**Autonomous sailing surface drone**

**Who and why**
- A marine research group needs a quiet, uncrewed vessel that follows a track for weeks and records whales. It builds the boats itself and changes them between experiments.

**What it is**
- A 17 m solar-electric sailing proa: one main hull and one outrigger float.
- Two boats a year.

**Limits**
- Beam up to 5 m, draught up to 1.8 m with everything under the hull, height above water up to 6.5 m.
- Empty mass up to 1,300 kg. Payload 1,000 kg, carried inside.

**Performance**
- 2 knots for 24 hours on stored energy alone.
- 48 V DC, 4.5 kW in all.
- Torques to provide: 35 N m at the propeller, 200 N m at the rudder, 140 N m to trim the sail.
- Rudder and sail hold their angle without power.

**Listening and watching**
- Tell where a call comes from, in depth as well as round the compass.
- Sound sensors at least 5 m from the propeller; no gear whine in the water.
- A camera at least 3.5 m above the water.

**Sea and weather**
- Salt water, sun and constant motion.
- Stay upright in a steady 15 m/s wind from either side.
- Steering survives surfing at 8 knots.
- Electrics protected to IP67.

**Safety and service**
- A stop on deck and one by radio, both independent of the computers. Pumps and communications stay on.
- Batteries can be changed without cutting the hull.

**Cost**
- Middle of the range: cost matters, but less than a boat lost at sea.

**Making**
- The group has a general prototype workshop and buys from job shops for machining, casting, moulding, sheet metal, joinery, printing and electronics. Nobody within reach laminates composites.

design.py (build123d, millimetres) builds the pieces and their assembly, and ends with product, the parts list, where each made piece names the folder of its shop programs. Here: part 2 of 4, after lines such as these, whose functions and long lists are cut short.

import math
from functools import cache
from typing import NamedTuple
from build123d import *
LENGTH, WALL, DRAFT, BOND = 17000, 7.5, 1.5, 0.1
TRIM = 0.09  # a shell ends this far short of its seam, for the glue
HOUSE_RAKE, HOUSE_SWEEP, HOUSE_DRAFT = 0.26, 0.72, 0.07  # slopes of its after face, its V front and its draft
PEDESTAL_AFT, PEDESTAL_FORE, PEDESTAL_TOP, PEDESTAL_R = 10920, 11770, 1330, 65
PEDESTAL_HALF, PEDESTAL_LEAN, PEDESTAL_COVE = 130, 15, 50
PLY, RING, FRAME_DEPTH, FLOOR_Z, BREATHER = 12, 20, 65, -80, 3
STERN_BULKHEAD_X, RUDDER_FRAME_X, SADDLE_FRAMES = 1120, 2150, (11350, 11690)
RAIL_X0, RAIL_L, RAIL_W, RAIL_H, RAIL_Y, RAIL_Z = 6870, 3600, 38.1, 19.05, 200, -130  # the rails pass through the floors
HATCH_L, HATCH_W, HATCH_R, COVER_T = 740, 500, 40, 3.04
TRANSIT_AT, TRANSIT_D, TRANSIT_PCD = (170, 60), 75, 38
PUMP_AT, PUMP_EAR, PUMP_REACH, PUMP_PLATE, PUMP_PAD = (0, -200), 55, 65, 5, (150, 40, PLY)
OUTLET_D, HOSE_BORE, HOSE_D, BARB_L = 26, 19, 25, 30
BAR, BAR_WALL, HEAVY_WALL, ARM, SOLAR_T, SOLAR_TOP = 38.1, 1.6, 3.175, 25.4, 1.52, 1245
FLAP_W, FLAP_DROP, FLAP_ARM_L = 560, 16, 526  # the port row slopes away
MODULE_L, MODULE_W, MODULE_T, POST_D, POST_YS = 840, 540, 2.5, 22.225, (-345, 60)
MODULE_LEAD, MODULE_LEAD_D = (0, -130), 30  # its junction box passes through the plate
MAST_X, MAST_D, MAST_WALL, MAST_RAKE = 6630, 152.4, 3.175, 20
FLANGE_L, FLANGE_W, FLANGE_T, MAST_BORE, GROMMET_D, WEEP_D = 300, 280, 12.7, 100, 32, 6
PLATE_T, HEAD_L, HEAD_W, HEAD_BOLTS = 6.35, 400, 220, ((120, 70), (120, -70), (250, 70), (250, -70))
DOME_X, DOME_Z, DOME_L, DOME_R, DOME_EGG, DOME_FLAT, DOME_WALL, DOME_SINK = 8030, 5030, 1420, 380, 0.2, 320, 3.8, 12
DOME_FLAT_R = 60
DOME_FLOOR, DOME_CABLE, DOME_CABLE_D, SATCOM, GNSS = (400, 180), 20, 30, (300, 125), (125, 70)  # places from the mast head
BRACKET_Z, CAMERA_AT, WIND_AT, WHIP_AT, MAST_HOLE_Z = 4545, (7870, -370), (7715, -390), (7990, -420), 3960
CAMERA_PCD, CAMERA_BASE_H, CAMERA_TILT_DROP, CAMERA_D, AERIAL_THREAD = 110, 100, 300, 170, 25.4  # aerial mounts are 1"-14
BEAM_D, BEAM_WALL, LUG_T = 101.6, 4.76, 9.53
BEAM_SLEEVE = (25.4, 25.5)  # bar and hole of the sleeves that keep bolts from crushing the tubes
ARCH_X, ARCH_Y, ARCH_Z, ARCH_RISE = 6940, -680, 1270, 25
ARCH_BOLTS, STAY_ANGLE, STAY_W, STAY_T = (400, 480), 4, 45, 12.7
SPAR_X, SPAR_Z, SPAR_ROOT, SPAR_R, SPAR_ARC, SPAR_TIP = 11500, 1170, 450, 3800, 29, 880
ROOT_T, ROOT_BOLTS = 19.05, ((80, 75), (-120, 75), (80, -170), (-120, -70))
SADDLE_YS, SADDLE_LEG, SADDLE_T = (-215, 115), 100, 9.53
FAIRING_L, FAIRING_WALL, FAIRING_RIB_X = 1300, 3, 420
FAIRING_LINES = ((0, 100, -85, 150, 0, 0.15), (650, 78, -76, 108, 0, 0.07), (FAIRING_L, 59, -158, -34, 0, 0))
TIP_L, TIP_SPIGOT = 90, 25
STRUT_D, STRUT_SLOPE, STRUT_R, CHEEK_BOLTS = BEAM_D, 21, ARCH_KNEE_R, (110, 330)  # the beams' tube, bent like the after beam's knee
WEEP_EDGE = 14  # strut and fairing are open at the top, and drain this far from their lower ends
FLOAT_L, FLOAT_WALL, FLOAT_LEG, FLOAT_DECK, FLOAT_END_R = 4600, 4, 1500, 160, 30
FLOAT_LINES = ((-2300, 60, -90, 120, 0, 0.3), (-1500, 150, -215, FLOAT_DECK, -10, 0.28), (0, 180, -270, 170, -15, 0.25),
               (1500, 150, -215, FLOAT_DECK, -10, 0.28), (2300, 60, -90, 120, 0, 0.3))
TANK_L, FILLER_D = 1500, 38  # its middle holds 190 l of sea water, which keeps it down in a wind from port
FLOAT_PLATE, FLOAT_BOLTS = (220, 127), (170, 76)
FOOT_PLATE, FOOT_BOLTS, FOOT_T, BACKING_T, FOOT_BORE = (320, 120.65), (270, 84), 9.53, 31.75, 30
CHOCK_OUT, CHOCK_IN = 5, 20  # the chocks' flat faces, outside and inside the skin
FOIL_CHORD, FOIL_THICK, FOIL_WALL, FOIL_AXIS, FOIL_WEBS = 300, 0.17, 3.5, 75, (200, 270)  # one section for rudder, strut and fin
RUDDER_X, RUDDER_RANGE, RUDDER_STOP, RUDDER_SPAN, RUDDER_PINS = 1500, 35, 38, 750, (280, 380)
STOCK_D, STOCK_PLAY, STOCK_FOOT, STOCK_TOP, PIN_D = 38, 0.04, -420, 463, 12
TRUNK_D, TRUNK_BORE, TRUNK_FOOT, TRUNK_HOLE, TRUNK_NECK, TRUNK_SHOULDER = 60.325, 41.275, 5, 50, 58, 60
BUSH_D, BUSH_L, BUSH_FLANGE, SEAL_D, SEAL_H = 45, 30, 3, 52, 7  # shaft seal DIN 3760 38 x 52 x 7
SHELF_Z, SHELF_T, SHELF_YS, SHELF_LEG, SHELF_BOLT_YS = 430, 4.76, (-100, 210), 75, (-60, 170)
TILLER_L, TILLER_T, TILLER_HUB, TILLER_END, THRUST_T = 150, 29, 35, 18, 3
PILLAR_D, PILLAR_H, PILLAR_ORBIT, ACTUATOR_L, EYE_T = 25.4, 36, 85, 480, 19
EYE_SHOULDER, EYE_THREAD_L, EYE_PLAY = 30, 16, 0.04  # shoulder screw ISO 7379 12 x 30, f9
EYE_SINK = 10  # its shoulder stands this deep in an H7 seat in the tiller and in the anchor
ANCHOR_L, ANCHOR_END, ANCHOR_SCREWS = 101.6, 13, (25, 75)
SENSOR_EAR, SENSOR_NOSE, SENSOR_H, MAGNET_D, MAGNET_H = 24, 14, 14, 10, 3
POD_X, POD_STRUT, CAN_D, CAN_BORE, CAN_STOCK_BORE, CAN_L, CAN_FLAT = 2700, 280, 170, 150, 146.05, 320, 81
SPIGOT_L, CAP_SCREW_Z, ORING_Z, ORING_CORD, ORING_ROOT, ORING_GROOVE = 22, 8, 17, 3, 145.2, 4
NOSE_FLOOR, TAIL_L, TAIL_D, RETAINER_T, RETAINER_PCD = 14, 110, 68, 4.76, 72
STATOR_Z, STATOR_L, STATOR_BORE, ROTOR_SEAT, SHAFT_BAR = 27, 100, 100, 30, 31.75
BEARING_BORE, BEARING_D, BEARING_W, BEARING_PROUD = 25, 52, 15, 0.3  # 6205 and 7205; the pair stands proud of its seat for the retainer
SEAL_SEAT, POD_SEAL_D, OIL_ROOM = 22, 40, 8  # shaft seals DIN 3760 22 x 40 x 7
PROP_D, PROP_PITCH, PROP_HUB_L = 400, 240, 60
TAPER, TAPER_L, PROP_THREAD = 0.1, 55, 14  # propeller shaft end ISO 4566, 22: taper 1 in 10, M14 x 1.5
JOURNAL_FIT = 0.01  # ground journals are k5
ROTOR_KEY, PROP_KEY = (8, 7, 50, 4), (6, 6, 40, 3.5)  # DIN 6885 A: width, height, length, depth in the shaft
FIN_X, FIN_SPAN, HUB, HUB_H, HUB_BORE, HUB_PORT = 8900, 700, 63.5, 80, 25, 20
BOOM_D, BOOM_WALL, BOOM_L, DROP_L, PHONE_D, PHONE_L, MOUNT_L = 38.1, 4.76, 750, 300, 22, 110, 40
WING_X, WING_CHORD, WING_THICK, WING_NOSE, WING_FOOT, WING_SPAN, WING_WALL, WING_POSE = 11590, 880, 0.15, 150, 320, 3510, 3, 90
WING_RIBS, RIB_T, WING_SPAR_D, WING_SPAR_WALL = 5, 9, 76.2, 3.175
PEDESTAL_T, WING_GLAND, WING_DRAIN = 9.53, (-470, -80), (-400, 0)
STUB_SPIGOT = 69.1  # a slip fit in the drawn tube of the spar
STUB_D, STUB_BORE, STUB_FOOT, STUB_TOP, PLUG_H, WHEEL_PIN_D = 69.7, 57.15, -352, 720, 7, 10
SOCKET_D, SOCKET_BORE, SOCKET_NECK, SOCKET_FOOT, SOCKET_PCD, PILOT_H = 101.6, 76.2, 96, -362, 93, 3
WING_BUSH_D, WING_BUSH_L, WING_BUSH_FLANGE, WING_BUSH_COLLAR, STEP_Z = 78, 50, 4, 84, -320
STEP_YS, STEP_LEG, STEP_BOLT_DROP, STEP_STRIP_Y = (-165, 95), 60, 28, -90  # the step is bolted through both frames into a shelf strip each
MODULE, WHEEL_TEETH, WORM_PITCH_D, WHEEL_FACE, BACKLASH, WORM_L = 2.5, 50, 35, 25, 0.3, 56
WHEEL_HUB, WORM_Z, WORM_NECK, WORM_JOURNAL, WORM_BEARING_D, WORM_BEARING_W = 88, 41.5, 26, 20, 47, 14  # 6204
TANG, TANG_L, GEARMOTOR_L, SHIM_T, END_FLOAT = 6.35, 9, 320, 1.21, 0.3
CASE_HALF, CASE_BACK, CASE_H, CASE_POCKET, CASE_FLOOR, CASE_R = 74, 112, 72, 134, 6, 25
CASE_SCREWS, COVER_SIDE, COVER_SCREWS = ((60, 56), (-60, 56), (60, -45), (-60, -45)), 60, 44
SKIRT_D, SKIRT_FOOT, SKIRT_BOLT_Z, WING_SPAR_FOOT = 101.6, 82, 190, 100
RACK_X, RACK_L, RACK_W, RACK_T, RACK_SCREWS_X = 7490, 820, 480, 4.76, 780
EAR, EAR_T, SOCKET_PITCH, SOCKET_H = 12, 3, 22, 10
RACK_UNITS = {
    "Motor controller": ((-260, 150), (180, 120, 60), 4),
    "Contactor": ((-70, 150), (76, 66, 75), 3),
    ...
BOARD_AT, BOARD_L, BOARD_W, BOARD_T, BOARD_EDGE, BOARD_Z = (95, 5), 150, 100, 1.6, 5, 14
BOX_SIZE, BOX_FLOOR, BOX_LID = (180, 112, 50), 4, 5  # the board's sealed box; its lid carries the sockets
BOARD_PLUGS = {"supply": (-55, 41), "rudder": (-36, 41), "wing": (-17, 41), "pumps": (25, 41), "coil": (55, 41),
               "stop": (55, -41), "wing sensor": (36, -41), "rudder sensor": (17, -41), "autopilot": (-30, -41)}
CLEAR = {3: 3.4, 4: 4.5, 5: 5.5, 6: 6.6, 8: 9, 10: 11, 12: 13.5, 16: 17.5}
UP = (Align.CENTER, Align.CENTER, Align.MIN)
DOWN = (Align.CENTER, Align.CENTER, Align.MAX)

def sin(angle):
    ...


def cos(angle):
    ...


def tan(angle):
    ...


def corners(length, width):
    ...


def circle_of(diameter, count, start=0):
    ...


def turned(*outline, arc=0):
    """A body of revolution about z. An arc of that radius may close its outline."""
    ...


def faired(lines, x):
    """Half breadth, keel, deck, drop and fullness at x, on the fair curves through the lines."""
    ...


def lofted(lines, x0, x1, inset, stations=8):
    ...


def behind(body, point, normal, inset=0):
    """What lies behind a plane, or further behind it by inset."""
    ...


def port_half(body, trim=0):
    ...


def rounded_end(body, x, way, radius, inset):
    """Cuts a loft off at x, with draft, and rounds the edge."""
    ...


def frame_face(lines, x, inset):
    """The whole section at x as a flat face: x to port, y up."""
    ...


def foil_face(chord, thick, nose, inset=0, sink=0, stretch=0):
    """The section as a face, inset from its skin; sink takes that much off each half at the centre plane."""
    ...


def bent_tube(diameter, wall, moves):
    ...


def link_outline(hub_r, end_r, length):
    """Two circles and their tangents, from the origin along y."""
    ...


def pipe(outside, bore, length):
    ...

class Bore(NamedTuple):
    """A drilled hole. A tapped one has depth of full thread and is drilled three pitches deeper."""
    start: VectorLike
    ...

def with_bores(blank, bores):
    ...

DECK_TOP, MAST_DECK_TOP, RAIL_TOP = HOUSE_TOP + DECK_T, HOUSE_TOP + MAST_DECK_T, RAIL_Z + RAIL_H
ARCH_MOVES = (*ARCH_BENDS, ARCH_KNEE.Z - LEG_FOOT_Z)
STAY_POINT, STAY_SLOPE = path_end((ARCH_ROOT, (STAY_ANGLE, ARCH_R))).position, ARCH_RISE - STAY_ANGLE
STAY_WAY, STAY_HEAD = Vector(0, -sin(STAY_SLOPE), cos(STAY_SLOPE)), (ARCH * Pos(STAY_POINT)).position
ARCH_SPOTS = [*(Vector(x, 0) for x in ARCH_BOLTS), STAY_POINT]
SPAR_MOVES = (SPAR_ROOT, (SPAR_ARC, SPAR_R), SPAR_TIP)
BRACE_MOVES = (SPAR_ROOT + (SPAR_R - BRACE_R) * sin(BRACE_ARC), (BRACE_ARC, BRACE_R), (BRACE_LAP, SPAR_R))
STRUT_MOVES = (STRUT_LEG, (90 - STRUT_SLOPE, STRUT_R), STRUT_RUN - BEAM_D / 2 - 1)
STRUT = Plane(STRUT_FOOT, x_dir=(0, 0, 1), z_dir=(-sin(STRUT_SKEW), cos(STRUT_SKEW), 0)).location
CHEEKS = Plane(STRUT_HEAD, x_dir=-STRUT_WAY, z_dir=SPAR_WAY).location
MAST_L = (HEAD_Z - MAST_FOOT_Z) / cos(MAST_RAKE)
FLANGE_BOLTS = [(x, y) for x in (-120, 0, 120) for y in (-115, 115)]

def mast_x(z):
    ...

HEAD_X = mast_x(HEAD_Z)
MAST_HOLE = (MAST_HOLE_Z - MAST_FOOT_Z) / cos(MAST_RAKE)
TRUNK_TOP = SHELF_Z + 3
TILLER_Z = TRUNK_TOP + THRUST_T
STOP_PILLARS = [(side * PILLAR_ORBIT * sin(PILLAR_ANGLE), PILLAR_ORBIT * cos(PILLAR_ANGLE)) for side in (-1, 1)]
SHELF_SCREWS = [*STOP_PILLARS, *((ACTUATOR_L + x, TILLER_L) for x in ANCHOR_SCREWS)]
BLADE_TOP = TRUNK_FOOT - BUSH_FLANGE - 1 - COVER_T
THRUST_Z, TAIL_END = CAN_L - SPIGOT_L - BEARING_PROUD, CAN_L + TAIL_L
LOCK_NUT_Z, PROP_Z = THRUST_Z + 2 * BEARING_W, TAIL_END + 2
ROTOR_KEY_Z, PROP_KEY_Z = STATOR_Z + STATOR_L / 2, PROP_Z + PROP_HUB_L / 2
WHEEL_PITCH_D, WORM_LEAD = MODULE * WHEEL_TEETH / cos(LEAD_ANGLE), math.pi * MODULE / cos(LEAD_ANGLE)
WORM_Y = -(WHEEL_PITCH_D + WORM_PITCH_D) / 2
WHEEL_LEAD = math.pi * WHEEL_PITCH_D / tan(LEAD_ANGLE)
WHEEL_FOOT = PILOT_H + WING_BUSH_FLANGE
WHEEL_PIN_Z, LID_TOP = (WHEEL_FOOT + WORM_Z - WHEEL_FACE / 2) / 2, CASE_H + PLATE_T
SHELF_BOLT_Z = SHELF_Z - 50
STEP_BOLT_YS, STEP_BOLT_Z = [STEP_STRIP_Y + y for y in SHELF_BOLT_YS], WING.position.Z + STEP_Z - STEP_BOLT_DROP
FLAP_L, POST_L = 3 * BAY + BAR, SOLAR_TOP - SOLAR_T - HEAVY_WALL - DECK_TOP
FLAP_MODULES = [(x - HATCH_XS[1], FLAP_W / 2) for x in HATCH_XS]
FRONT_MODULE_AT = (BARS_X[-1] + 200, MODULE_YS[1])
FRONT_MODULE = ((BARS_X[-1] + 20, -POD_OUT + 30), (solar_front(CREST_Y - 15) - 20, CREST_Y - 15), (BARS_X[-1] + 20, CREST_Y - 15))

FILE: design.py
def make_flap_plate():
    with BuildPart() as plate:
        with BuildSketch():
            RectangleRounded(FLAP_L, FLAP_W, 5, align=(Align.CENTER, Align.MIN))
            with Locations(FLAP_MODULES), Locations(MODULE_LEAD):
                Circle(MODULE_LEAD_D / 2 + 2, mode=Mode.SUBTRACT)
        extrude(amount=SOLAR_T)
    return plate.part


def make_solar_module():
    with BuildPart() as module:
        with BuildSketch():
            RectangleRounded(MODULE_L, MODULE_W, 15)
        extrude(amount=MODULE_T)
        with Locations(MODULE_LEAD):
            Cylinder(MODULE_LEAD_D / 2, 12, align=DOWN)
    return module.part


def make_front_module():
    with BuildPart() as module:
        with BuildSketch() as outline:
            Polygon(*FRONT_MODULE, align=None)
            fillet(outline.vertices(), 15)
        extrude(amount=MODULE_T)
        with Locations(FRONT_MODULE_AT), Locations(MODULE_LEAD):
            Cylinder(MODULE_LEAD_D / 2, 12, align=DOWN)
    return module.part


# ---- Mast and dome

MAST_BORES = [Bore((0, -MAST_D / 2, MAST_HOLE), (0, 1, 0), GROMMET_D, 20),
              Bore((-MAST_D / 2, 0, 14 - MAST_D / 2 * tan(MAST_RAKE)), (1, 0, 0), WEEP_D, 10)]  # the mast drains on deck
DOME_BORES = [Bore((HEAD_X - DOME_X + x, y, DOME_FLAT), (0, 0, -1), d, 18)
              for x, y, d in [*((x, y, CLEAR[8]) for x, y in HEAD_BOLTS), (DOME_CABLE, 0, DOME_CABLE_D)]]
ANTENNA_SCREWS = [(x, side * (d + EAR) / 2) for x, d in (SATCOM, GNSS) for side in (-1, 1)]
CAMERA_SCREWS = circle_of(CAMERA_PCD, 4, 45)


def make_mast():
    with BuildPart() as mast:
        with Locations((0, 0, -MAST_D)):
            add(pipe(MAST_D, MAST_D - 2 * MAST_WALL, MAST_L + 2 * MAST_D))
        split(bisect_by=Plane((0, 0, 0), z_dir=(-sin(MAST_RAKE), 0, cos(MAST_RAKE))))
        split(bisect_by=Plane((0, 0, MAST_L), z_dir=(sin(MAST_RAKE), 0, -cos(MAST_RAKE))))
    return with_bores(mast.part, MAST_BORES)


def make_mast_flange():
    with BuildPart() as flange:
        with BuildSketch():
            RectangleRounded(FLANGE_L, FLANGE_W, 25)
            Circle(MAST_BORE / 2, mode=Mode.SUBTRACT)
            with Locations(FLANGE_BOLTS):
                Circle(CLEAR[10] / 2, mode=Mode.SUBTRACT)
        extrude(amount=FLANGE_T)
    return flange.part


def head_plate(length, width, aft, bolt_hole, thickness, screws=()):
    with BuildPart() as plate:
        with BuildSketch():
            with Locations((length / 2 - aft, 0)):
                RectangleRounded(length, width, 60)
            with Locations(HEAD_BOLTS):
                Circle(bolt_hole / 2, mode=Mode.SUBTRACT)
            with Locations((DOME_CABLE, 0)):
                Circle(DOME_CABLE_D / 2, mode=Mode.SUBTRACT)
            if screws:
                with Locations(screws):
                    Circle(5 / 2, mode=Mode.SUBTRACT)
        extrude(amount=thickness)
    return plate.part


def make_head_plate():
    return head_plate(HEAD_L, HEAD_W, 100, CLEAR[8], PLATE_T)


def make_dome_floor():
    return head_plate(*DOME_FLOOR, 15, 8, LUG_T, ANTENNA_SCREWS)


def egg_point(angle, inset):
    def point(a):
        return Vector(DOME_L / 2 * cos(a), 0, DOME_R * sin(a) * (1 + DOME_EGG * cos(a)))

    return point(angle) + (point(angle + 0.01) - point(angle - 0.01)).normalized().rotate(Axis.Y, -90) * inset


@cache
def dome_body(inset, flat):
    """Half of the egg above its seam, solid; the lower half has a flat to stand on."""
    meridian = [Edge.make_three_point_arc(*(egg_point(angle + step, inset) for step in (0, 10, 20))) for angle in range(0, 180, 20)]
    profile = Face(Wire([*meridian, Edge.make_line(meridian[-1] @ 1, meridian[0] @ 0)])).rotate(Axis.X, -90)
    body = Pos(0, 0, -DOME_SINK) * Solid.revolve(profile, 180, Axis.X)
    if flat:
        body = behind(body, (0, 0, DOME_FLAT), (0, 0, 1), inset)
        body = body.fillet(DOME_FLAT_R - inset, body.faces().filter_by(GeomType.PLANE).sort_by(Axis.Z)[-1].edges())
    return behind(body, (0, 0, 0), (0, 0, -1))


def make_dome_half(flat):
    with BuildPart() as half:
        add(behind(dome_body(0, flat), (0, 0, 0), (0, 0, -1), TRIM))
        add(dome_body(DOME_WALL, flat), mode=Mode.SUBTRACT)
    return with_bores(half.part, DOME_BORES) if flat else half.part


def make_dome_ring():
    cut = Plane.XY.offset(PLY / 2)
    outside, inside = (cut.to_local_coords(section(dome_body(DOME_WALL + inset, False), cut)) for inset in (BOND, 25))
    with BuildPart() as ring:
        with BuildSketch():
            add(outside)
            add(inside, mode=Mode.SUBTRACT)
        extrude(amount=PLY, dir=(0, 0, 1))
    return ring.part


def make_camera_bracket():
    """Its origin lies on the mast's axis, half-way up the plate."""
    centre, reach = mast_x(BRACKET_Z + LUG_T / 2), MAST_D / 2 / cos(MAST_RAKE) + LUG_T / 2 * tan(MAST_RAKE)
    with BuildPart() as bracket:
        with BuildSketch(Plane.XY.offset(-LUG_T / 2)) as outline:
            Polygon((-110, 0), (-200, -380), (-170, -470), (170, -470), (170, -380), (110, 0), align=None)
            fillet(outline.vertices(), 15)
            Ellipse(reach + BOND, MAST_D / 2 + BOND, mode=Mode.SUBTRACT)
            with Locations((-centre, 0)):
                with Locations(WIND_AT, WHIP_AT):
                    Circle(AERIAL_THREAD / 2 + 0.3, mode=Mode.SUBTRACT)
                with Locations(CAMERA_AT):
                    Circle(15, mode=Mode.SUBTRACT)
                    with Locations(CAMERA_SCREWS):
                        Circle(CLEAR[6] / 2, mode=Mode.SUBTRACT)
        extrude(amount=LUG_T)
    return bracket.part


# ---- After beam

ARCH_BORES = [Bore((spot.X, spot.Y, BEAM_D / 2), (0, 0, -1), BEAM_SLEEVE[1], BEAM_D + 10) for spot in ARCH_SPOTS]
LUG_BOLTS = [(ARCH_Y + x * cos(ARCH_RISE), ARCH_Z - MAST_DECK_TOP + x * sin(ARCH_RISE)) for x in ARCH_BOLTS]
SLEEVES = {"Beam sleeve": (BEAM_SLEEVE[0], CLEAR[16], BEAM_D + 2 * BOND)}  # the strut, of the same tube, has them too


def make_after_beam():
    return with_bores(bent_tube(BEAM_D, BEAM_WALL, ARCH_MOVES), ARCH_BORES)


def make_beam_lug():
    with BuildPart() as lug:
        with BuildSketch() as outline:
            (y0, z0), (y1, z1) = LUG_BOLTS
            Polygon((y0 - 60, 0), (y1 + 60, 0), (y1 + 35, z1 + 55), (y0 - 35, z0 + 22), align=None)
            fillet(outline.vertices().filter_by_position(Axis.Y, 1, 1000), 30)
            with Locations(LUG_BOLTS):
                Circle(CLEAR[16] / 2, mode=Mode.SUBTRACT)
        extrude(amount=STAY_T)
    return lug.part


def make_beam_stay():
    head = Vector(STAY_HEAD.Y, STAY_HEAD.Z - MAST_DECK_TOP)
    with BuildPart() as stay:
        with BuildSketch():
            SlotCenterPoint((head.X + head.Y * tan(STAY_SLOPE), 0), head + Vector(STAY_WAY.Y, STAY_WAY.Z) * 10, STAY_W)
            split(bisect_by=Plane((0, 0, 0), z_dir=(0, 1, 0)))
            with Locations(head):
                Circle(CLEAR[16] / 2, mode=Mode.SUBTRACT)
        extrude(amount=STAY_T)
    return stay.part


def make_sleeve(name):
    return pipe(*SLEEVES[name])


def make_beam_tip():
    bore = BEAM_D - 2 * BEAM_WALL - 2 * BOND
    with BuildPart() as tip:
        with BuildSketch(Plane.XZ):
            with BuildLine():
                nose = Spline((BEAM_D / 2, 0), (BEAM_D / 3, 0.6 * TIP_L), (0, TIP_L), tangents=((0, 1), (-1, 0)))
                Polyline(nose @ 1, (0, -TIP_SPIGOT), (bore / 2 - 1, -TIP_SPIGOT), (bore / 2, 1 - TIP_SPIGOT), (bore / 2, 0), nose @ 0)
            make_face()
        revolve(axis=Axis.Z)
    return tip.part


# ---- Forward beam

STRUT_BORES = [Bore(Plane(STRUT.inverse() * CHEEKS).from_local_coords((x, 0, STRUT_D / 2)), -Plane(STRUT.inverse() * CHEEKS).z_dir, BEAM_SLEEVE[1], STRUT_D + 8)
               for x in CHEEK_BOLTS]
STRUT_BORES += [Bore((WEEP_EDGE, 0, STRUT_D / 2), (0, 0, -1), WEEP_D, 10)]
SADDLE_X0, SADDLE_L = SADDLE_FRAMES[0] + PLY + BOND, SADDLE_FRAMES[1] - SADDLE_FRAMES[0] - PLY - 2 * BOND


def make_forward_beam():
    return bent_tube(BEAM_D, BEAM_WALL, SPAR_MOVES)


def make_beam_brace():
    return bent_tube(BEAM_D, BEAM_WALL, BRACE_MOVES)


def make_float_strut():
    return with_bores(bent_tube(STRUT_D, BEAM_WALL, STRUT_MOVES), STRUT_BORES)


def make_root_flange():
    """It is bedded in sealant round its bolt holes."""
    with BuildPart() as flange:
        with BuildSketch():
            with Locations((-30, -40)):
                RectangleRounded(290, 390, 40)
            with Locations(ROOT_BOLTS):
                Circle(16 / 2, mode=Mode.SUBTRACT)
        extrude(amount=ROOT_T)
    return flange.part


def make_cheek_plate():
    with BuildPart() as cheek:
        extrude(link_outline(BEAM_D / 2 + 20, STRUT_D / 2, CHEEK_BOLTS[1]).rotate(Axis.Z, -90), LUG_T, dir=(0, 0, 1))
        Cylinder(BEAM_D / 2 + 2 * BOND, LUG_T, align=UP, mode=Mode.SUBTRACT)
        with Locations([(x, 0) for x in CHEEK_BOLTS]):
            Cylinder(CLEAR[16] / 2, LUG_T, align=UP, mode=Mode.SUBTRACT)
    return cheek.part


def fairing_body(inset, overrun=0):
    return port_half(lofted(FAIRING_LINES, -overrun, FAIRING_L + overrun, inset, 4))


def fairing_bores(side):
    return [Bore((WEEP_EDGE, side * WEEP_EDGE, faired(FAIRING_LINES, WEEP_EDGE)[1] - 2), (0, 0, 1), WEEP_D, 12)]


def make_fairing(side):
    with BuildPart() as fairing:
        add(behind(port_half(fairing_body(0), TRIM), (0, 0, 0), (-1, 0, 0), TRIM))
        add(fairing_body(FAIRING_WALL, 10), mode=Mode.SUBTRACT)
        if side < 0:
            mirror(about=Plane.XZ, mode=Mode.REPLACE)
    return with_bores(fairing.part, fairing_bores(side))


def make_fairing_rib():
    with BuildPart() as rib:
        with BuildSketch():
            add(frame_face(FAIRING_LINES, FAIRING_RIB_X + PLY, FAIRING_WALL + BOND))
            Circle(BEAM_D / 2 + BOND, mode=Mode.SUBTRACT)
            split(bisect_by=Plane.YZ.offset(25))
            split(bisect_by=Plane.XZ, keep=Keep.BOTTOM)
        extrude(amount=PLY)
    return rib.part


def channel(thickness, length, ys, leg, web_holes, leg_holes=()):
    """A web from x = 0 to length with its face on z = 0, and a leg folded down at each end. Holes: (x, y, d) and (y, z, d)."""
    with BuildPart() as folded:
        with BuildSketch(Plane.XZ.offset(-ys[1])):
            for inset, mode in ((0, Mode.ADD), (thickness, Mode.SUBTRACT)):
                with Locations((length / 2, -leg)):
                    RectangleRounded(length - 2 * inset, 2 * (leg - inset), 2.5 * thickness - inset, mode=mode)
            split(bisect_by=Plane((0, -leg, 0), z_dir=(0, 1, 0)))
        extrude(amount=ys[1] - ys[0])
        add([Bore((x, y, 0), (0, 0, -1), d, thickness).room() for x, y, d in web_holes]
            + [Bore((0, y, z), (1, 0, 0), d, length).room() for y, z, d in leg_holes], mode=Mode.SUBTRACT)
    return folded.part


# Thickness, length, edges, leg, holes in the web, holes in the legs
SHELF_X0 = STERN_BULKHEAD_X + PLY
CHANNELS = {
    "Beam saddle": (SADDLE_T, SADDLE_L, SADDLE_YS, SADDLE_LEG, [(x - SPAR_X + SADDLE_X0 + SADDLE_L, y, CLEAR[16]) for x, y in ROOT_BOLTS], []),
    "Step shelf": (SHELF_T, SADDLE_L, STEP_YS, STEP_LEG, [(WING_X - SADDLE_X0, 0, SOCKET_D + 2 * BOND)], [(y, -STEP_BOLT_DROP, CLEAR[8]) for y in STEP_BOLT_YS]),
    "Rudder shelf": (SHELF_T, RUDDER_FRAME_X - SHELF_X0, SHELF_YS, SHELF_LEG,
                     [(RUDDER_X - SHELF_X0, 0, TRUNK_NECK), *((RUDDER_X - SHELF_X0 + x, y, CLEAR[10]) for x, y in SHELF_SCREWS)],
                     [(y, SHELF_BOLT_Z - SHELF_Z, CLEAR[8]) for y in SHELF_BOLT_YS])}


def make_channel(name):
    return channel(*CHANNELS[name])


# ---- Float

FLOAT_BORES = [Bore((way * FLOAT_LEG + x, y, FLOAT_DECK + CHOCK_OUT), (0, 0, -1), CLEAR[12], 30) for way in (-1, 1) for x, y in corners(*FLOAT_BOLTS) if y > 0]
FILLER_Z = faired(FLOAT_LINES, 0)[2]
FLOAT_BORES += [Bore((0, 0, FILLER_Z + 3), (0, 0, -1), FILLER_D, 28)]


@cache
def float_body(inset):
    body = lofted(FLOAT_LINES, -FLOAT_L / 2 - 10, FLOAT_L / 2 + 10, inset)
    for way in (-1, 1):
        body = rounded_end(body, way * FLOAT_L / 2, way, FLOAT_END_R, inset)
    return port_half(body)


def make_float_shell():
    return with_bores(port_half(float_body(0), TRIM) - float_body(FLOAT_WALL), FLOAT_BORES)


def make_float_frame(x):
    with BuildPart() as frame:
        with BuildSketch():
            add(frame_face(FLOAT_LINES, x + PLY / 2, FLOAT_WALL + BOND))
            if x == FLOAT_LEG:  # this frame stands under a backing plate
                with Locations((0, FLOAT_DECK - CHOCK_IN - BACKING_T)):
                    Rectangle(FLOAT_PLATE[1] + 2 * BOND, 100, align=(Align.CENTER, Align.MIN), mode=Mode.SUBTRACT)
        extrude(amount=PLY / 2, both=True)
    return frame.part


# ---- Foils: one extruded section

@cache
def foil_section():
    with BuildSketch() as voids:
        add(foil_face(FOIL_CHORD, FOIL_THICK, FOIL_AXIS, FOIL_WALL))
        Circle(STOCK_D / 2 + FOIL_WALL, mode=Mode.SUBTRACT)
        with Locations((FOIL_AXIS - FOIL_WEBS[0], 0)):
            Rectangle(FOIL_WALL, FOIL_CHORD, mode=Mode.SUBTRACT)
        split(bisect_by=Plane.YZ.offset(FOIL_AXIS - FOIL_WEBS[1]))
        fillet([vertex for vertex in voids.vertices() if abs(vertex.Y) > 1], 1.5)
    with BuildSketch() as foil:
        add(foil_face(FOIL_CHORD, FOIL_THICK, FOIL_AXIS))
        add(voids.sketch, mode=Mode.SUBTRACT)
        Circle(STOCK_D / 2 + 0.05, mode=Mode.SUBTRACT)
    return foil.face()


def make_foil(span):
    """It hangs from z = 0."""
    with BuildPart() as foil:
        extrude(foil_section(), span, dir=(0, 0, -1))
    return foil.part


# ---- Rudder

BLADE_BORES = [Bore((0, -27, -z), (0, 1, 0), PIN_D, 60) for z in RUDDER_PINS]
TILLER_PIN_Z = TILLER_Z + TILLER_T / 2
STOCK_BORES = [*(Bore((0, -STOCK_D / 2, BLADE_TOP - z), (0, 1, 0), PIN_D, STOCK_D + 6) for z in RUDDER_PINS),
               Bore((-STOCK_D / 2, 0, TILLER_PIN_Z), (1, 0, 0), PIN_D, STOCK_D + 6)]
TILLER_BORES = [Bore((-TILLER_HUB, 0, TILLER_T / 2), (1, 0, 0), PIN_D, 2 * TILLER_HUB + 6)]
PILLAR_BORES = [Bore((0, 0, PILLAR_H), (0, 0, -1), 10, PILLAR_H + 3, "tapped")]
ANCHOR_BORES = [Bore((x, 0, PILLAR_H), (0, 0, -1), 10, PILLAR_H + 3, "tapped") for x in ANCHOR_SCREWS]
SEAL_SEAT_Z = TRUNK_TOP - SEAL_H - BUSH_FLANGE
# Outlines of the turned pieces: (diameter, z, chamfer)
TRUNK = ((BUSH_D, TRUNK_FOOT, 0.5), (TRUNK_HOLE - 2 * BOND, TRUNK_FOOT, 0.5), (TRUNK_HOLE - 2 * BOND, TRUNK_SHOULDER), (TRUNK_D, TRUNK_SHOULDER), (TRUNK_D, SHELF_Z - SHELF_T),
         (TRUNK_NECK - 2 * BOND, SHELF_Z - SHELF_T), (TRUNK_NECK - 2 * BOND, TRUNK_TOP, 0.5), (SEAL_D, TRUNK_TOP, 0.5), (SEAL_D, SEAL_SEAT_Z),
         (BUSH_D, SEAL_SEAT_Z, 0.5), (BUSH_D, SEAL_SEAT_Z - BUSH_L - 1), (TRUNK_BORE, SEAL_SEAT_Z - BUSH_L - 1), (TRUNK_BORE, TRUNK_FOOT + BUSH_L + 1),
         (BUSH_D, TRUNK_FOOT + BUSH_L + 1))


def bush(bore, outside, length, collar, flange):
    """A flanged bush that goes in along z; it is 0.08 tight in its seat."""
    return ((bore, -flange, 0.5), (collar, -flange, 0.3), (collar, 0), (outside + 0.08, 0), (outside + 0.08, length, 0.8), (bore, length, 0.5))


RUDDER_BUSH = bush(STOCK_D + 0.3, BUSH_D, BUSH_L, SEAL_D - 0.5, BUSH_FLANGE)
RUDDER_STOCK = ((0, STOCK_FOOT), (STOCK_D - STOCK_PLAY, STOCK_FOOT, 1), (STOCK_D - STOCK_PLAY, STOCK_TOP, 1), (MAGNET_D + 0.1, STOCK_TOP),
                (MAGNET_D + 0.1, STOCK_TOP - MAGNET_H), (0, STOCK_TOP - MAGNET_H))


def make_rudder_blade():
    return with_bores(make_foil(RUDDER_SPAN), BLADE_BORES)


def make_blade_end(pierced):
    with BuildPart() as end:
        with BuildSketch():
            add(foil_face(FOIL_CHORD, FOIL_THICK, FOIL_AXIS))
            if pierced:
                Circle(STOCK_D / 2 + 0.15, mode=Mode.SUBTRACT)
        extrude(amount=COVER_T)
    return end.part


def make_rudder_stock():
    return with_bores(turned(*RUDDER_STOCK), STOCK_BORES)


def make_rudder_trunk():
    return turned(*TRUNK)


def make_rudder_bush():
    return turned(*RUDDER_BUSH)


def make_thrust_washer():
    return pipe(TRUNK_NECK, STOCK_D + 0.4, THRUST_T)


def tiller_outline():
    return link_outline(TILLER_HUB, TILLER_END, TILLER_L)


def make_tiller():
    with BuildPart() as tiller:
        extrude(tiller_outline(), TILLER_T, dir=(0, 0, 1))
        Cylinder(STOCK_D / 2, TILLER_T, align=UP, mode=Mode.SUBTRACT)
        with Locations((0, TILLER_L, TILLER_T)):
            CounterBoreHole(10 / 2, PIN_D / 2, EYE_SINK)
    return with_bores(tiller.part, TILLER_BORES)


def make_pillar():
    with BuildPart() as pillar:
        Cylinder(PILLAR_D / 2, PILLAR_H, align=UP)
    return with_bores(pillar.part, PILLAR_BORES)


def make_actuator_anchor():
    with BuildPart() as anchor:
        with Locations((ANCHOR_L / 2 - ANCHOR_END, 0)):
            Box(ANCHOR_L, PILLAR_D, PILLAR_H, align=UP)
        with Locations((0, 0, PILLAR_H)):
            CounterBoreHole(10 / 2, PIN_D / 2, EYE_SINK)
    return with_bores(anchor.part, ANCHOR_BORES)


def make_shelf_strip():
    """The tapped strip behind the plywood at each end of the rudder shelf and of the step shelf."""
    with BuildPart() as strip:
        with BuildSketch():
            with Locations((sum(SHELF_BOLT_YS) / 2, 0)):
                SlotCenterToCenter(SHELF_BOLT_YS[1] - SHELF_BOLT_YS[0], 40)
            with Locations([(y, 0) for y in SHELF_BOLT_YS]):
                Circle(8 / 2, mode=Mode.SUBTRACT)
        extrude(amount=LUG_T)
    return strip.part


def make_sensor_bridge():
    x, y = STOP_PILLARS[1]
    with BuildPart() as bridge:
        with BuildSketch() as outline:
            Polygon((-45, -25), (45, -25), (x + 18, y - 10), (x + 18, y + 18), (-x - 18, y + 18), (-x - 18, y - 10), align=None)
            fillet(outline.vertices(), 10)
            Circle(SENSOR_NOSE / 2, mode=Mode.SUBTRACT)
            with GridLocations(2 * SENSOR_EAR, 0, 2, 1):
                Circle(4 / 2, mode=Mode.SUBTRACT)
            with Locations(STOP_PILLARS):
                Circle(CLEAR[10] / 2, mode=Mode.SUBTRACT)
        extrude(amount=SHELF_T)
    return bridge.part


# ---- Motor pod

CAP_SCREW_ANGLES, CAP_SCREW_SINK = (45, 135, 225, 315), 0.2
STATOR_END, SPIGOT_D = STATOR_Z + STATOR_L, CAN_BORE - 0.05
HOUSING_BORES = [Bore((CAN_D / 2 * cos(a), CAN_D / 2 * sin(a), z), (-cos(a), -sin(a), 0), CLEAR[5], 15, countersink=11.2 + 2 * CAP_SCREW_SINK)
                 for z in (CAP_SCREW_Z, CAN_L - CAP_SCREW_Z) for a in CAP_SCREW_ANGLES]
# Both caps have their shoulder on z = 0 and their spigot above it
SPIGOT = ((CAN_D, 0), (SPIGOT_D, 0), (SPIGOT_D, ORING_Z - ORING_GROOVE / 2), (ORING_ROOT, ORING_Z - ORING_GROOVE / 2),
          (ORING_ROOT, ORING_Z + ORING_GROOVE / 2), (SPIGOT_D, ORING_Z + ORING_GROOVE / 2), (SPIGOT_D, SPIGOT_L, 1))
NOSE_BORE = ((BEARING_D, SPIGOT_L, 0.5), (BEARING_D, SPIGOT_L - BEARING_W - 1), (44, SPIGOT_L - BEARING_W - 1), (44, -NOSE_FLOOR), (0, -NOSE_FLOOR))
THRUST_SEAT_Z = SPIGOT_L + BEARING_PROUD - 2 * BEARING_W
SEALS_Z, NUT_ROOM_Z = 2 * SEAL_H + OIL_ROOM - TAIL_L, THRUST_SEAT_Z - 17
TAIL_BORE = ((BEARING_D, SPIGOT_L, 0.5), (BEARING_D, THRUST_SEAT_Z), (44, THRUST_SEAT_Z), (44, NUT_ROOM_Z), (25, NUT_ROOM_Z),
             (25, SEALS_Z), (POD_SEAL_D, SEALS_Z), (POD_SEAL_D, -TAIL_L, 0.5))
TAIL_R = (TAIL_L ** 2 + ((CAN_D - TAIL_D) / 2) ** 2) / (CAN_D - TAIL_D)
RETAINER_SCREWS = circle_of(RETAINER_PCD, 4)
CAP_BORES = [Bore((SPIGOT_D / 2 * cos(a), SPIGOT_D / 2 * sin(a), CAP_SCREW_Z), (-cos(a), -sin(a), 0), 5, 13, "tapped") for a in CAP_SCREW_ANGLES]
TAIL_BORES = CAP_BORES + [Bore((x, y, SPIGOT_L), (0, 0, -1), 5, 14, "tapped") for x, y in RETAINER_SCREWS]
SHAFT_FRONT, SHAFT_END, LOCK_THREAD_END = SPIGOT_L - BEARING_W - 2, PROP_Z + PROP_HUB_L + 22, LOCK_NUT_Z + 13
CENTRE_DEPTH = 4
CENTRE_D = 2 * CENTRE_DEPTH * tan(30)
JOURNAL_END, TAPER_END, PROP_SEAT = LOCK_NUT_Z - 5, PROP_Z + TAPER_L, SEAL_SEAT - TAPER * PROP_HUB_L / 2


def shaft_outline(stock=0):
    """stock: what the lathe leaves on the diameters that are ground."""
    journal, rotor, seal = BEARING_BORE + JOURNAL_FIT + stock, ROTOR_SEAT + stock, SEAL_SEAT + stock
    return ((0, SHAFT_FRONT + CENTRE_DEPTH), (CENTRE_D, SHAFT_FRONT), (journal, SHAFT_FRONT, 0.8 + stock / 2), (journal, SPIGOT_L), (rotor, SPIGOT_L, 0.5 + stock / 2),
            (rotor, STATOR_END), (SHAFT_BAR, STATOR_END), (SHAFT_BAR, THRUST_Z), (journal, THRUST_Z), (journal, JOURNAL_END), (BEARING_BORE, JOURNAL_END + 1),
            (BEARING_BORE, LOCK_THREAD_END, 1), (seal, LOCK_THREAD_END), (seal, PROP_Z - stock / TAPER), (SEAL_SEAT - TAPER * TAPER_L, TAPER_END),
            (PROP_THREAD, TAPER_END), (PROP_THREAD, SHAFT_END, 1), (CENTRE_D, SHAFT_END), (0, SHAFT_END - CENTRE_DEPTH))


KEYWAYS = ((ROTOR_KEY, ROTOR_SEAT, ROTOR_KEY_Z), (PROP_KEY, PROP_SEAT, PROP_KEY_Z))


def key_place(key, seat, z):
    """On the floor of a keyway that opens toward +x."""
    return Plane((seat / 2 - key[3], 0, z), x_dir=(0, 0, 1), z_dir=(1, 0, 0)).location


def make_key(key):
    with BuildPart() as parallel_key:
        with BuildSketch():
            SlotOverall(key[2], key[0])
        extrude(amount=key[1])
    return parallel_key.part


def housing_outline(stock=0):
    """stock: what the lathe leaves in the bores, which are finished after welding."""
    bore, lead = CAN_BORE - stock, 1 + stock / 2
    return ((bore, 0, lead), (CAN_D, 0), (CAN_D, CAN_L), (bore, CAN_L, lead), (bore, THRUST_Z - 1), (CAN_STOCK_BORE, THRUST_Z - 1),
            (CAN_STOCK_BORE, STATOR_END), (bore, STATOR_END))


def make_pod_housing():
    with BuildPart() as housing:
        add(turned(*housing_outline()))
        split(bisect_by=Plane.YZ.offset(CAN_FLAT), keep=Keep.BOTTOM)
    return with_bores(housing.part, [*HOUSING_BORES, Bore((CAN_FLAT, 0, CAN_L / 2), (-1, 0, 0), FOOT_BORE, 20)])


def make_nose_cap():
    return with_bores(turned(*SPIGOT, *NOSE_BORE, (0, -CAN_D / 2), arc=CAN_D / 2), CAP_BORES)


def make_tail_cap():
    return with_bores(turned(*SPIGOT, *TAIL_BORE, (TAIL_D, -TAIL_L), arc=TAIL_R), TAIL_BORES)


def make_bearing_retainer():
    with BuildPart() as retainer:
        with BuildSketch():
            Circle(RETAINER_PCD / 2 + 9)
            Circle(44 / 2, mode=Mode.SUBTRACT)
            with Locations(RETAINER_SCREWS):
                Circle(CLEAR[5] / 2, mode=Mode.SUBTRACT)
        extrude(amount=RETAINER_T)
    return retainer.part


def make_propeller_shaft():
    with BuildPart() as shaft:
        add(turned(*shaft_outline()))
        add([key_place(*way) * make_key(way[0]) for way in KEYWAYS], mode=Mode.SUBTRACT)
    return shaft.part


# ---- Hydrophone array

HUB_BORES = [Bore((0, 0, HUB_H / 2), (0, 0, -1), HUB_BORE, HUB_H + 9),
             Bore((HUB / 2, 0, 0), (-1, 0, 0), HUB_PORT, HUB + 8), Bore((0, HUB / 2, 0), (0, -1, 0), HUB_PORT, HUB + 8)]


def make_fin_shoe():
    with BuildPart() as shoe:
        with BuildSketch():
            SlotOverall(FOIL_CHORD + 20, HUB + 20)
            Circle(FOOT_BORE / 2, mode=Mode.SUBTRACT)
        extrude(amount=PLATE_T)
    return shoe.part


def make_array_hub():
    with BuildPart() as hub:
        Box(HUB, HUB, HUB_H)
    return with_bores(hub.part, HUB_BORES)


def make_boom(length):
    return pipe(BOOM_D, BOOM_D - 2 * BOOM_WALL, length)


# ---- Wing and its drive

WING_TIP, STUB_STEP = WING_FOOT + WING_SPAN, WING_SPAR_FOOT - 4
RIB_ZS = [WING_FOOT + k * (WING_SPAN - RIB_T) / (WING_RIBS + 1) for k in range(WING_RIBS + 1)]
SKIRT_BORES, SPAR_BORES, STUB_BORES = ([Bore((0, -d / 2, SKIRT_BOLT_Z), (0, 1, 0), 12.2, d + 6)] for d in (SKIRT_D, WING_SPAR_D, STUB_D))
WHEEL_BORES = [Bore((0, -WHEEL_HUB / 2, WHEEL_PIN_Z), (0, 1, 0), WHEEL_PIN_D, WHEEL_HUB + 6)]
STUB_BORES += [Bore((0, -STUB_D / 2, WHEEL_PIN_Z), (0, 1, 0), WHEEL_PIN_D, STUB_D + 6)]  # along the chord, where the lift bends it least
SOCKET_SCREWS = circle_of(SOCKET_PCD, 4, 45)
SOCKET_BORES = [Bore((x, y, SOCKET_FOOT), (0, 0, 1), 4, 10, "tapped") for x, y in SOCKET_SCREWS]

LOWER_BUSH_Z = SOCKET_FOOT + WING_BUSH_FLANGE
SOCKET = ((WING_BUSH_COLLAR + 0.4, SOCKET_FOOT), (SOCKET_D, SOCKET_FOOT, 0.5), (SOCKET_D, -PEDESTAL_T), (SOCKET_NECK - 2 * BOND, -PEDESTAL_T),
          (SOCKET_NECK - 2 * BOND, PILOT_H, 0.5), (WING_BUSH_D, PILOT_H, 0.5), (WING_BUSH_D, PILOT_H - WING_BUSH_L - 1), (SOCKET_BORE, PILOT_H - WING_BUSH_L - 1),
          (SOCKET_BORE, LOWER_BUSH_Z + WING_BUSH_L + 1), (WING_BUSH_D, LOWER_BUSH_Z + WING_BUSH_L + 1), (WING_BUSH_D, LOWER_BUSH_Z, 0.5),
          (WING_BUSH_COLLAR + 0.4, LOWER_BUSH_Z))
WING_BUSH = bush(STUB_D + 0.35, WING_BUSH_D, WING_BUSH_L, WING_BUSH_COLLAR, WING_BUSH_FLANGE)
PLUG = ((0, MAGNET_H - PLUG_H), (MAGNET_D + 0.1, MAGNET_H - PLUG_H), (MAGNET_D + 0.1, -PLUG_H), (STUB_D - 0.7, -PLUG_H, 2), (STUB_D - 0.7, 0),
        (STUB_BORE - 0.2, 0), (STUB_BORE - 0.2, 15, 1), (0, 15))
SKIRT = ((90, SKIRT_FOOT), (SKIRT_D, SKIRT_FOOT, 0.5), (SKIRT_D, WING_FOOT, 1), (WING_SPAR_D + 0.3, WING_FOOT, 0.5), (WING_SPAR_D + 0.3, SKIRT_FOOT + 14), (90, SKIRT_FOOT + 14))
WHEEL_D, WHEEL_TOP = WHEEL_PITCH_D + 2 * MODULE, CASE_H - 1
WHEEL = ((STUB_D + 0.12, WHEEL_FOOT, 0.5), (WHEEL_HUB, WHEEL_FOOT, 0.5), (WHEEL_HUB, WORM_Z - WHEEL_FACE / 2), (WHEEL_D, WORM_Z - WHEEL_FACE / 2),
         (WHEEL_D, WORM_Z + WHEEL_FACE / 2), (WHEEL_HUB, WORM_Z + WHEEL_FACE / 2), (WHEEL_HUB, WHEEL_TOP, 0.5), (STUB_D + 0.12, WHEEL_TOP, 0.5))
WORM_START, WORM_END = END_FLOAT / 2 - CASE_HALF, CASE_HALF + TANG_L + 1
WORM_D, WORM_SHOULDER = WORM_PITCH_D + 2 * MODULE, -WORM_START - WORM_BEARING_W
WORM_ROOT_D, WORM_GROOVE = WORM_PITCH_D - 2.5 * MODULE, WORM_LEAD / 2 - 2.5 * MODULE * tan(20)
COVER_HOLES = corners(COVER_SCREWS, COVER_SCREWS)
CASE_BORES = [Bore((side * CASE_HALF, WORM_Y + y, WORM_Z + z), (-side, 0, 0), 5, 12, "tapped") for side in (-1, 1) for y, z in COVER_HOLES]


def wing_half(inset, foot, span, stretch=0):
    """One side of the wing, solid; the mould is stretched past the trailing edge."""
    with BuildPart() as half:
        with BuildSketch(Plane.XY.offset(foot)):
            add(port_half(foil_face(WING_CHORD, WING_THICK, WING_NOSE, inset, 1, stretch)))
        extrude(amount=span)
    return half.part


def make_wing_skin():
    with BuildPart() as skin:
        add(port_half(wing_half(0, -WING_SPAN / 2, WING_SPAN), TRIM))
        add(wing_half(WING_WALL, -WING_SPAN / 2, WING_SPAN, 0.01), mode=Mode.SUBTRACT)
    return skin.part


def make_wing_rib(pierced):
    with BuildPart() as rib:
        with BuildSketch():
            add(foil_face(WING_CHORD, WING_THICK, WING_NOSE, WING_WALL + BOND, 1))
            split(bisect_by=Plane.YZ.offset(WING_NOSE - WING_CHORD + 35))
            if pierced:
                Circle(WING_SPAR_D / 2 + BOND, mode=Mode.SUBTRACT)
                with Locations(WING_DRAIN):
                    Circle(6, mode=Mode.SUBTRACT)
        extrude(amount=RIB_T)
    return rib.part


def tube_between(outside, bore, foot, top):
    return turned((bore, foot), (outside, foot), (outside, top), (bore, top))


def make_wing_spar():
    return with_bores(tube_between(WING_SPAR_D, WING_SPAR_D - 2 * WING_SPAR_WALL, WING_SPAR_FOOT, WING_TIP - RIB_T), SPAR_BORES)


def make_wing_stub():
    return with_bores(turned((STUB_BORE, STUB_FOOT), (STUB_D, STUB_FOOT), (STUB_D, STUB_STEP), (STUB_SPIGOT, STUB_STEP), (STUB_SPIGOT, STUB_TOP), (STUB_BORE, STUB_TOP)), STUB_BORES)


def make_stub_plug():
    return turned(*PLUG)


def make_rain_skirt():
    return with_bores(turned(*SKIRT), SKIRT_BORES)


def make_wing_socket():
    return with_bores(turned(*SOCKET), SOCKET_BORES)


def make_wing_bush():
    return turned(*WING_BUSH)


def make_socket_cover():
    with BuildPart() as cover:
        with BuildSketch():
            Circle(SOCKET_D / 2)
            Circle(SENSOR_NOSE / 2, mode=Mode.SUBTRACT)
            with GridLocations(2 * SENSOR_EAR, 0, 2, 1):
                Circle(4 / 2, mode=Mode.SUBTRACT)
            with Locations(SOCKET_SCREWS):
                Circle(CLEAR[4] / 2, mode=Mode.SUBTRACT)
        extrude(amount=SHELF_T)
    return cover.part


def make_pedestal_plate():
    with BuildPart() as plate:
        with BuildSketch():
            with Locations(((PEDESTAL_AFT + PEDESTAL_FORE) / 2 - WING_X, 0)):
                RectangleRounded(PEDESTAL_FORE - PEDESTAL_AFT + 2 * PEDESTAL_HALF * HOUSE_DRAFT, 2 * PEDESTAL_HALF, PEDESTAL_R)
            Circle(SOCKET_NECK / 2, mode=Mode.SUBTRACT)
            with Locations(CASE_SCREWS):
                Circle(8 / 2, mode=Mode.SUBTRACT)
            with Locations(WING_GLAND):
                Circle(20 / 2, mode=Mode.SUBTRACT)
        extrude(amount=PEDESTAL_T)
    return plate.part


def case_outline():
    with BuildSketch() as outline:
        with Locations((0, CASE_HALF)):
            Rectangle(2 * CASE_HALF, CASE_HALF + CASE_BACK, align=(Align.CENTER, Align.MAX))
        fillet(outline.vertices().group_by(Axis.Y)[-1], CASE_R)
    return outline.face()


def make_gear_case():
    """It is packed with grease, and closed with flange sealant under lid, cover, gearmotor and foot."""
    with BuildPart() as case:
        extrude(case_outline(), CASE_H, dir=(0, 0, 1))
        with Locations((0, 0, CASE_H)):
            CounterBoreHole(SOCKET_NECK / 2, CASE_POCKET / 2, CASE_H - CASE_FLOOR)
            with Locations(CASE_SCREWS):
                Hole(CLEAR[8] / 2)
        with Locations(Plane.YZ), Locations((WORM_Y, WORM_Z)):
            Cylinder(WORM_BEARING_D / 2, 2 * CASE_HALF, mode=Mode.SUBTRACT)
    return with_bores(case.part, CASE_BORES)


def make_case_lid():
    with BuildPart() as lid:
        with BuildSketch():
            add(case_outline())
            Circle(STUB_D / 2 + 1, mode=Mode.SUBTRACT)
            with Locations(CASE_SCREWS):
                Circle(CLEAR[8] / 2, mode=Mode.SUBTRACT)
        extrude(amount=PLATE_T)
    return lid.part


def square_cover(thickness, bore):
    with BuildPart() as cover:
        with BuildSketch():
            RectangleRounded(COVER_SIDE, COVER_SIDE, 6)
            with Locations(COVER_HOLES):
                Circle(CLEAR[5] / 2, mode=Mode.SUBTRACT)
            if bore:
                Circle(bore / 2, mode=Mode.SUBTRACT)
        extrude(amount=thickness)
    return cover.part


def make_worm_cover():
    return square_cover(SHELF_T, 0)


def make_cover_shim():
    return square_cover(SHIM_T, 40)


def tooth_gap(turn, z):
    """The gap between two involute teeth, about the x axis turned by turn."""
    pitch, base, root = WHEEL_PITCH_D / 2, WHEEL_PITCH_D / 2 * cos(20), WHEEL_PITCH_D / 2 - 1.25 * MODULE

    def flank(radius, side):
        roll = math.sqrt((radius / base) ** 2 - 1)
        angle = side * ((WORM_LEAD / 4 + BACKLASH / 2) / pitch + roll - math.atan(roll) - tan(20) + math.radians(20))
        return Vector(radius * math.cos(angle), radius * math.sin(angle))

    with BuildSketch() as gap:
        with BuildLine():
            left, right = (ThreePointArc([flank(radius, side) for radius in (root, pitch, WHEEL_D / 2 + 0.3)]) for side in (1, -1))
            Line(left @ 0, right @ 0)
            Line(left @ 1, right @ 1)
        make_face()
        fillet(gap.vertices().sort_by(Axis.X)[:2], 0.3 * MODULE)
    return (Pos(0, 0, z) * Rot(0, 0, turn) * gap.face()).outer_wire()


def make_worm_wheel():
    reach = WHEEL_FACE / 2 + 1
    gap = Solid.make_loft([tooth_gap(360 * way * reach / WHEEL_LEAD, WORM_Z + way * reach) for way in (-1, 1)], ruled=True)
    with BuildPart() as wheel:
        add(turned(*WHEEL))
        with PolarLocations(0, WHEEL_TEETH):
            add(gap, mode=Mode.SUBTRACT)
    return with_bores(wheel.part, WHEEL_BORES)


def worm_outline(stock=0):
    journal, lead = WORM_JOURNAL + JOURNAL_FIT + stock, 0.8 + stock / 2
    return ((0, WORM_START), (journal, WORM_START, lead), (journal, -WORM_SHOULDER), (WORM_NECK, -WORM_SHOULDER), (WORM_NECK, -WORM_L / 2 - 4), (WORM_D, -WORM_L / 2),
            (WORM_D, WORM_L / 2), (WORM_NECK, WORM_L / 2 + 4), (WORM_NECK, WORM_SHOULDER), (journal, WORM_SHOULDER), (journal, WORM_END, lead), (0, WORM_END))


def make_worm():
    depth = (WORM_D - WORM_ROOT_D) / 2 + 0.5
    with BuildSketch(Plane.XZ) as groove:
        Polygon(*[(WORM_ROOT_D / 2 + rise, side * (WORM_GROOVE / 2 + rise * tan(20))) for rise, side in ((0, -1), (depth, -1), (depth, 1), (0, 1))], align=None)
    turn = Solid.sweep(groove.sketch.face(), Wire(Edge.make_helix(WORM_LEAD, WORM_LEAD, WORM_ROOT_D / 2)), is_frenet=True)
    with BuildPart() as worm:
        add(turned(*worm_outline()))
        for k in range(-5, 5):
            add(Pos(0, 0, k * WORM_LEAD) * turn, mode=Mode.SUBTRACT)
        with Locations((0, 0, WORM_END)):
            Box(WORM_D, TANG, TANG_L, align=DOWN, mode=Mode.SUBTRACT)
    return worm.part


# ---- Rack and interface board

RACK_SCREWS = corners(RACK_SCREWS_X, 2 * RAIL_Y)
UNIT_SCREWS = [(x + side * (size[0] + EAR) / 2, y) for (x, y), size, _ in RACK_UNITS.values() for side in (-1, 1)]
UNIT_SCREWS += [(BOARD_AT[0] + side * (BOX_SIZE[0] + EAR) / 2, BOARD_AT[1]) for side in (-1, 1)]
BOX_SCREWS = corners(166, 80)
BOARD_HOLES = [(x, y) for x in (BOARD_EDGE - BOARD_L / 2, 0, BOARD_L / 2 - BOARD_EDGE) for y in (BOARD_EDGE - BOARD_W / 2, BOARD_W / 2 - BOARD_EDGE)]


def make_rack_plate():
    with BuildPart() as plate:
        with BuildSketch():
            RectangleRounded(RACK_L, RACK_W, 15)
            with Locations(RACK_SCREWS):
                Circle(CLEAR[8] / 2, mode=Mode.SUBTRACT)
            with Locations(UNIT_SCREWS):
                Circle(4 / 2, mode=Mode.SUBTRACT)
        extrude(amount=RACK_T)
    return plate.part


def make_board_box():
    """The board stands on its bosses; the lid's screws go into its thick ends, outside the seal."""
    length, width, height = BOX_SIZE
    with BuildPart() as box:
        Box(length, width, height, align=UP)
        with Locations((0, 0, BOX_FLOOR)):
            Box(BOARD_L + 2, BOARD_W + 2, height, align=UP, mode=Mode.SUBTRACT)
        with Locations([(x, y, BOX_FLOOR) for x, y in BOARD_HOLES]):
            Cylinder(4, BOARD_Z - BOX_FLOOR, align=UP)
        with BuildSketch():
            RectangleRounded(length + 2 * EAR, width / 2, 3)
            with GridLocations(length + EAR, 0, 2, 1):
                Circle(CLEAR[4] / 2, mode=Mode.SUBTRACT)
        extrude(amount=EAR_T)
    return with_bores(box.part, [*(Bore((x, y, BOARD_Z), (0, 0, -1), 3, 8) for x, y in BOARD_HOLES),
                                 *(Bore((x, y, height), (0, 0, -1), 4, 10) for x, y in BOX_SCREWS)])


def make_board_lid():
    with BuildPart() as lid:
        with BuildSketch():
            RectangleRounded(BOX_SIZE[0], BOX_SIZE[1], 3)
            with Locations(BOX_SCREWS):
                Circle(CLEAR[4] / 2, mode=Mode.SUBTRACT)
        extrude(amount=BOX_LID)
        with Locations([(x, y, BOX_LID) for x, y in BOARD_PLUGS.values()]):
            Cylinder(9, SOCKET_H, align=UP)
    return lid.part


def make_interface_board():
    with BuildPart() as board:
        with BuildSketch():
            RectangleRounded(BOARD_L, BOARD_W, 3)
            with Locations(BOARD_HOLES):
                Circle(3.2 / 2, mode=Mode.SUBTRACT)
        extrude(amount=BOARD_T)
    return board.part


# ---- Standard parts: a screw bears on z = 0 and points down

CAP_HEADS = {3: (5.5, 2.5), 4: (7, 3), 5: (8.5, 4), 6: (10, 5), 8: (13, 6), 10: (16, 8)}  # ISO 4762: head, key
HEX_HEADS = {8: (13, 5.3), 12: (18, 7.5), 16: (24, 10)}  # ISO 4017: across flats, height
LOCK_NUTS = {12: (10.8, 14.4), 16: (14.8, 19.6)}  # ISO 7040: hexagon, overall


def hexagon(across_flats, foot, top):
    with BuildPart() as prism:
        with BuildSketch(Plane.XY.offset(foot)):
            RegularPolygon(across_flats / 2, 6, major_radius=False)
        extrude(amount=top - foot)
    return prism.part


def socket_screw(d, length, head, key):
    """head: its outline from the shank upward."""
    top = head[-1][1]
    with BuildPart() as screw:
        add(turned((0, -length), (d, -length, 0.1 * d), *head, (0, top)))
        add(hexagon(key, top - 0.4 * d, top), mode=Mode.SUBTRACT)
    return screw.part


def make_cap_screw(d, length):
    head, key = CAP_HEADS[d]
    return socket_screw(d, length, ((d, 0), (head, 0), (head, d, 0.1 * d)), key)


def make_button_screw(length):
    return socket_screw(6, length, ((6, 0), (10.5, 0), (10.5, 0.5), (8.8, 2.1), (5, 3.3)), 4)


def make_countersunk_screw(length):
    return socket_screw(5, length, ((5, -3.1), (11.2, 0)), 3)


def make_shoulder_screw():
    shoulder = PIN_D - EYE_PLAY
    return socket_screw(10, EYE_SHOULDER + EYE_THREAD_L, ((10, -EYE_SHOULDER), (shoulder, -EYE_SHOULDER), (shoulder, 0), (18, 0), (18, 9, 1)), 6)


def make_tapping_screw(length):
    return turned((0, -length), (1, -length), (4.8, 3.8 - length), (4.8, 0), (9.1, 0), (9.1, 2.3), (6.1, 4), (0, 4))


def make_bolt(d, length):
    with BuildPart() as bolt:
        add(turned((0, -length), (d, -length, 0.6), (d, 0), (0, 0)))
        add(hexagon(HEX_HEADS[d][0], 0, HEX_HEADS[d][1]))
    return bolt.part


def make_lock_nut(d):
    with BuildPart() as nut:
        add(hexagon(HEX_HEADS[d][0], 0, LOCK_NUTS[d][0]))
        Cylinder(0.47 * HEX_HEADS[d][0], LOCK_NUTS[d][1], align=UP)
        Hole(d / 2)
    return nut.part


def make_spring_pin(d, length):
    """Drawn as fitted; free, it is 0.4 larger than its drilled hole."""
    return turned((d / 2, 0), (d + 0.06, 0, 0.1 * d), (d + 0.06, length, 0.1 * d), (d / 2, length))


def make_magnet():
    """It is magnetised across its diameter, for the angle sensor on its axis."""
    return turned((0, 0), (MAGNET_D, 0), (MAGNET_D, MAGNET_H), (0, MAGNET_H))


def make_bearing_ring(bore, outside, width, inner):
    race = bore + 0.32 * (outside - bore)
    return pipe(race, bore, width) if inner else pipe(outside, race + 0.2, width)


def make_shaft_seal(shaft, outside):  # DIN 3760
    return turned((shaft + 2, 0), (outside, 0), (outside, SEAL_H, 0.5), (shaft + 2, SEAL_H), (shaft - 0.4, SEAL_H / 2))


def make_o_ring(bore, cord):
    with BuildPart() as ring:
        Torus((bore + cord) / 2, cord / 2)
    return ring.part


def make_v_ring():
    return turned((STUB_D - 1.8, 4), (STUB_D + 4, 3), (STUB_D + 11, -0.3), (STUB_D + 12, 0.5), (STUB_D + 6, 4), (STUB_D + 12, 5), (STUB_D + 12, 11), (STUB_D - 1.8, 11))


def make_shaft_nut():  # KMK 5
    with BuildPart() as nut:
        add(turned((BEARING_BORE, 0), (32, 0), (38, 1.7), (38, 9), (BEARING_BORE, 9)))
        with PolarLocations(19, 4):
            Box(4, 5, 18, mode=Mode.SUBTRACT)
    return nut.part


def make_aerial_nut():
    with BuildPart() as nut:
        add(hexagon(38.1, 0, AERIAL_NUT_H))
        Hole(AERIAL_THREAD / 2)
    return nut.part


def make_gland(thread, cable, spots=((0, 0),)):
    with BuildPart() as gland:
        add(turned((0, -9), (thread, -9), (thread, 0), (thread + 2, 0), (thread + 2, 32, 3), (0, 32)))
        add([hexagon(thread + 4, 0, 5), hexagon(thread + 4, 14, 24)])
        with Locations(list(spots)):
            Hole((cable + CABLE_PLAY) / 2)
    return gland.part


# ---- Bought units

ACTUATOR_BORE, ACTUATOR_NOSE, ROD_D, AERIAL_NUT_H, AERIAL_STUD = 270, 135, 20, 22, 34
MOTOR_CABLE, PHONE_CABLE, CABLE_PLAY = 24, 4, 0.5  # glands and transits are drawn before they are tightened on their cables
TRANSIT_HOLES, MAST_LANES, PHONE_LANES = circle_of(TRANSIT_PCD, 4, 90), circle_of(26, 5), [*circle_of(12, 4), (0, 0)]
TRANSITS = {"After transit": (TRANSIT_HOLES, (MOTOR_CABLE, 8, 6, 6)), "Midship transit": (TRANSIT_HOLES, (6, 8, 6, 6)), "Mast transit": (MAST_LANES, (8, 5, 8, 5, 5))}
STATOR_TERMINAL, SPOUT = (56, 0, CAN_L / 2), (0, 10 + BARB_L, PUMP_REACH)
GLAND_BOX_SIZE, GLAND_BOX_PORTS = (180, 120, 90), (-35, 0, 35)
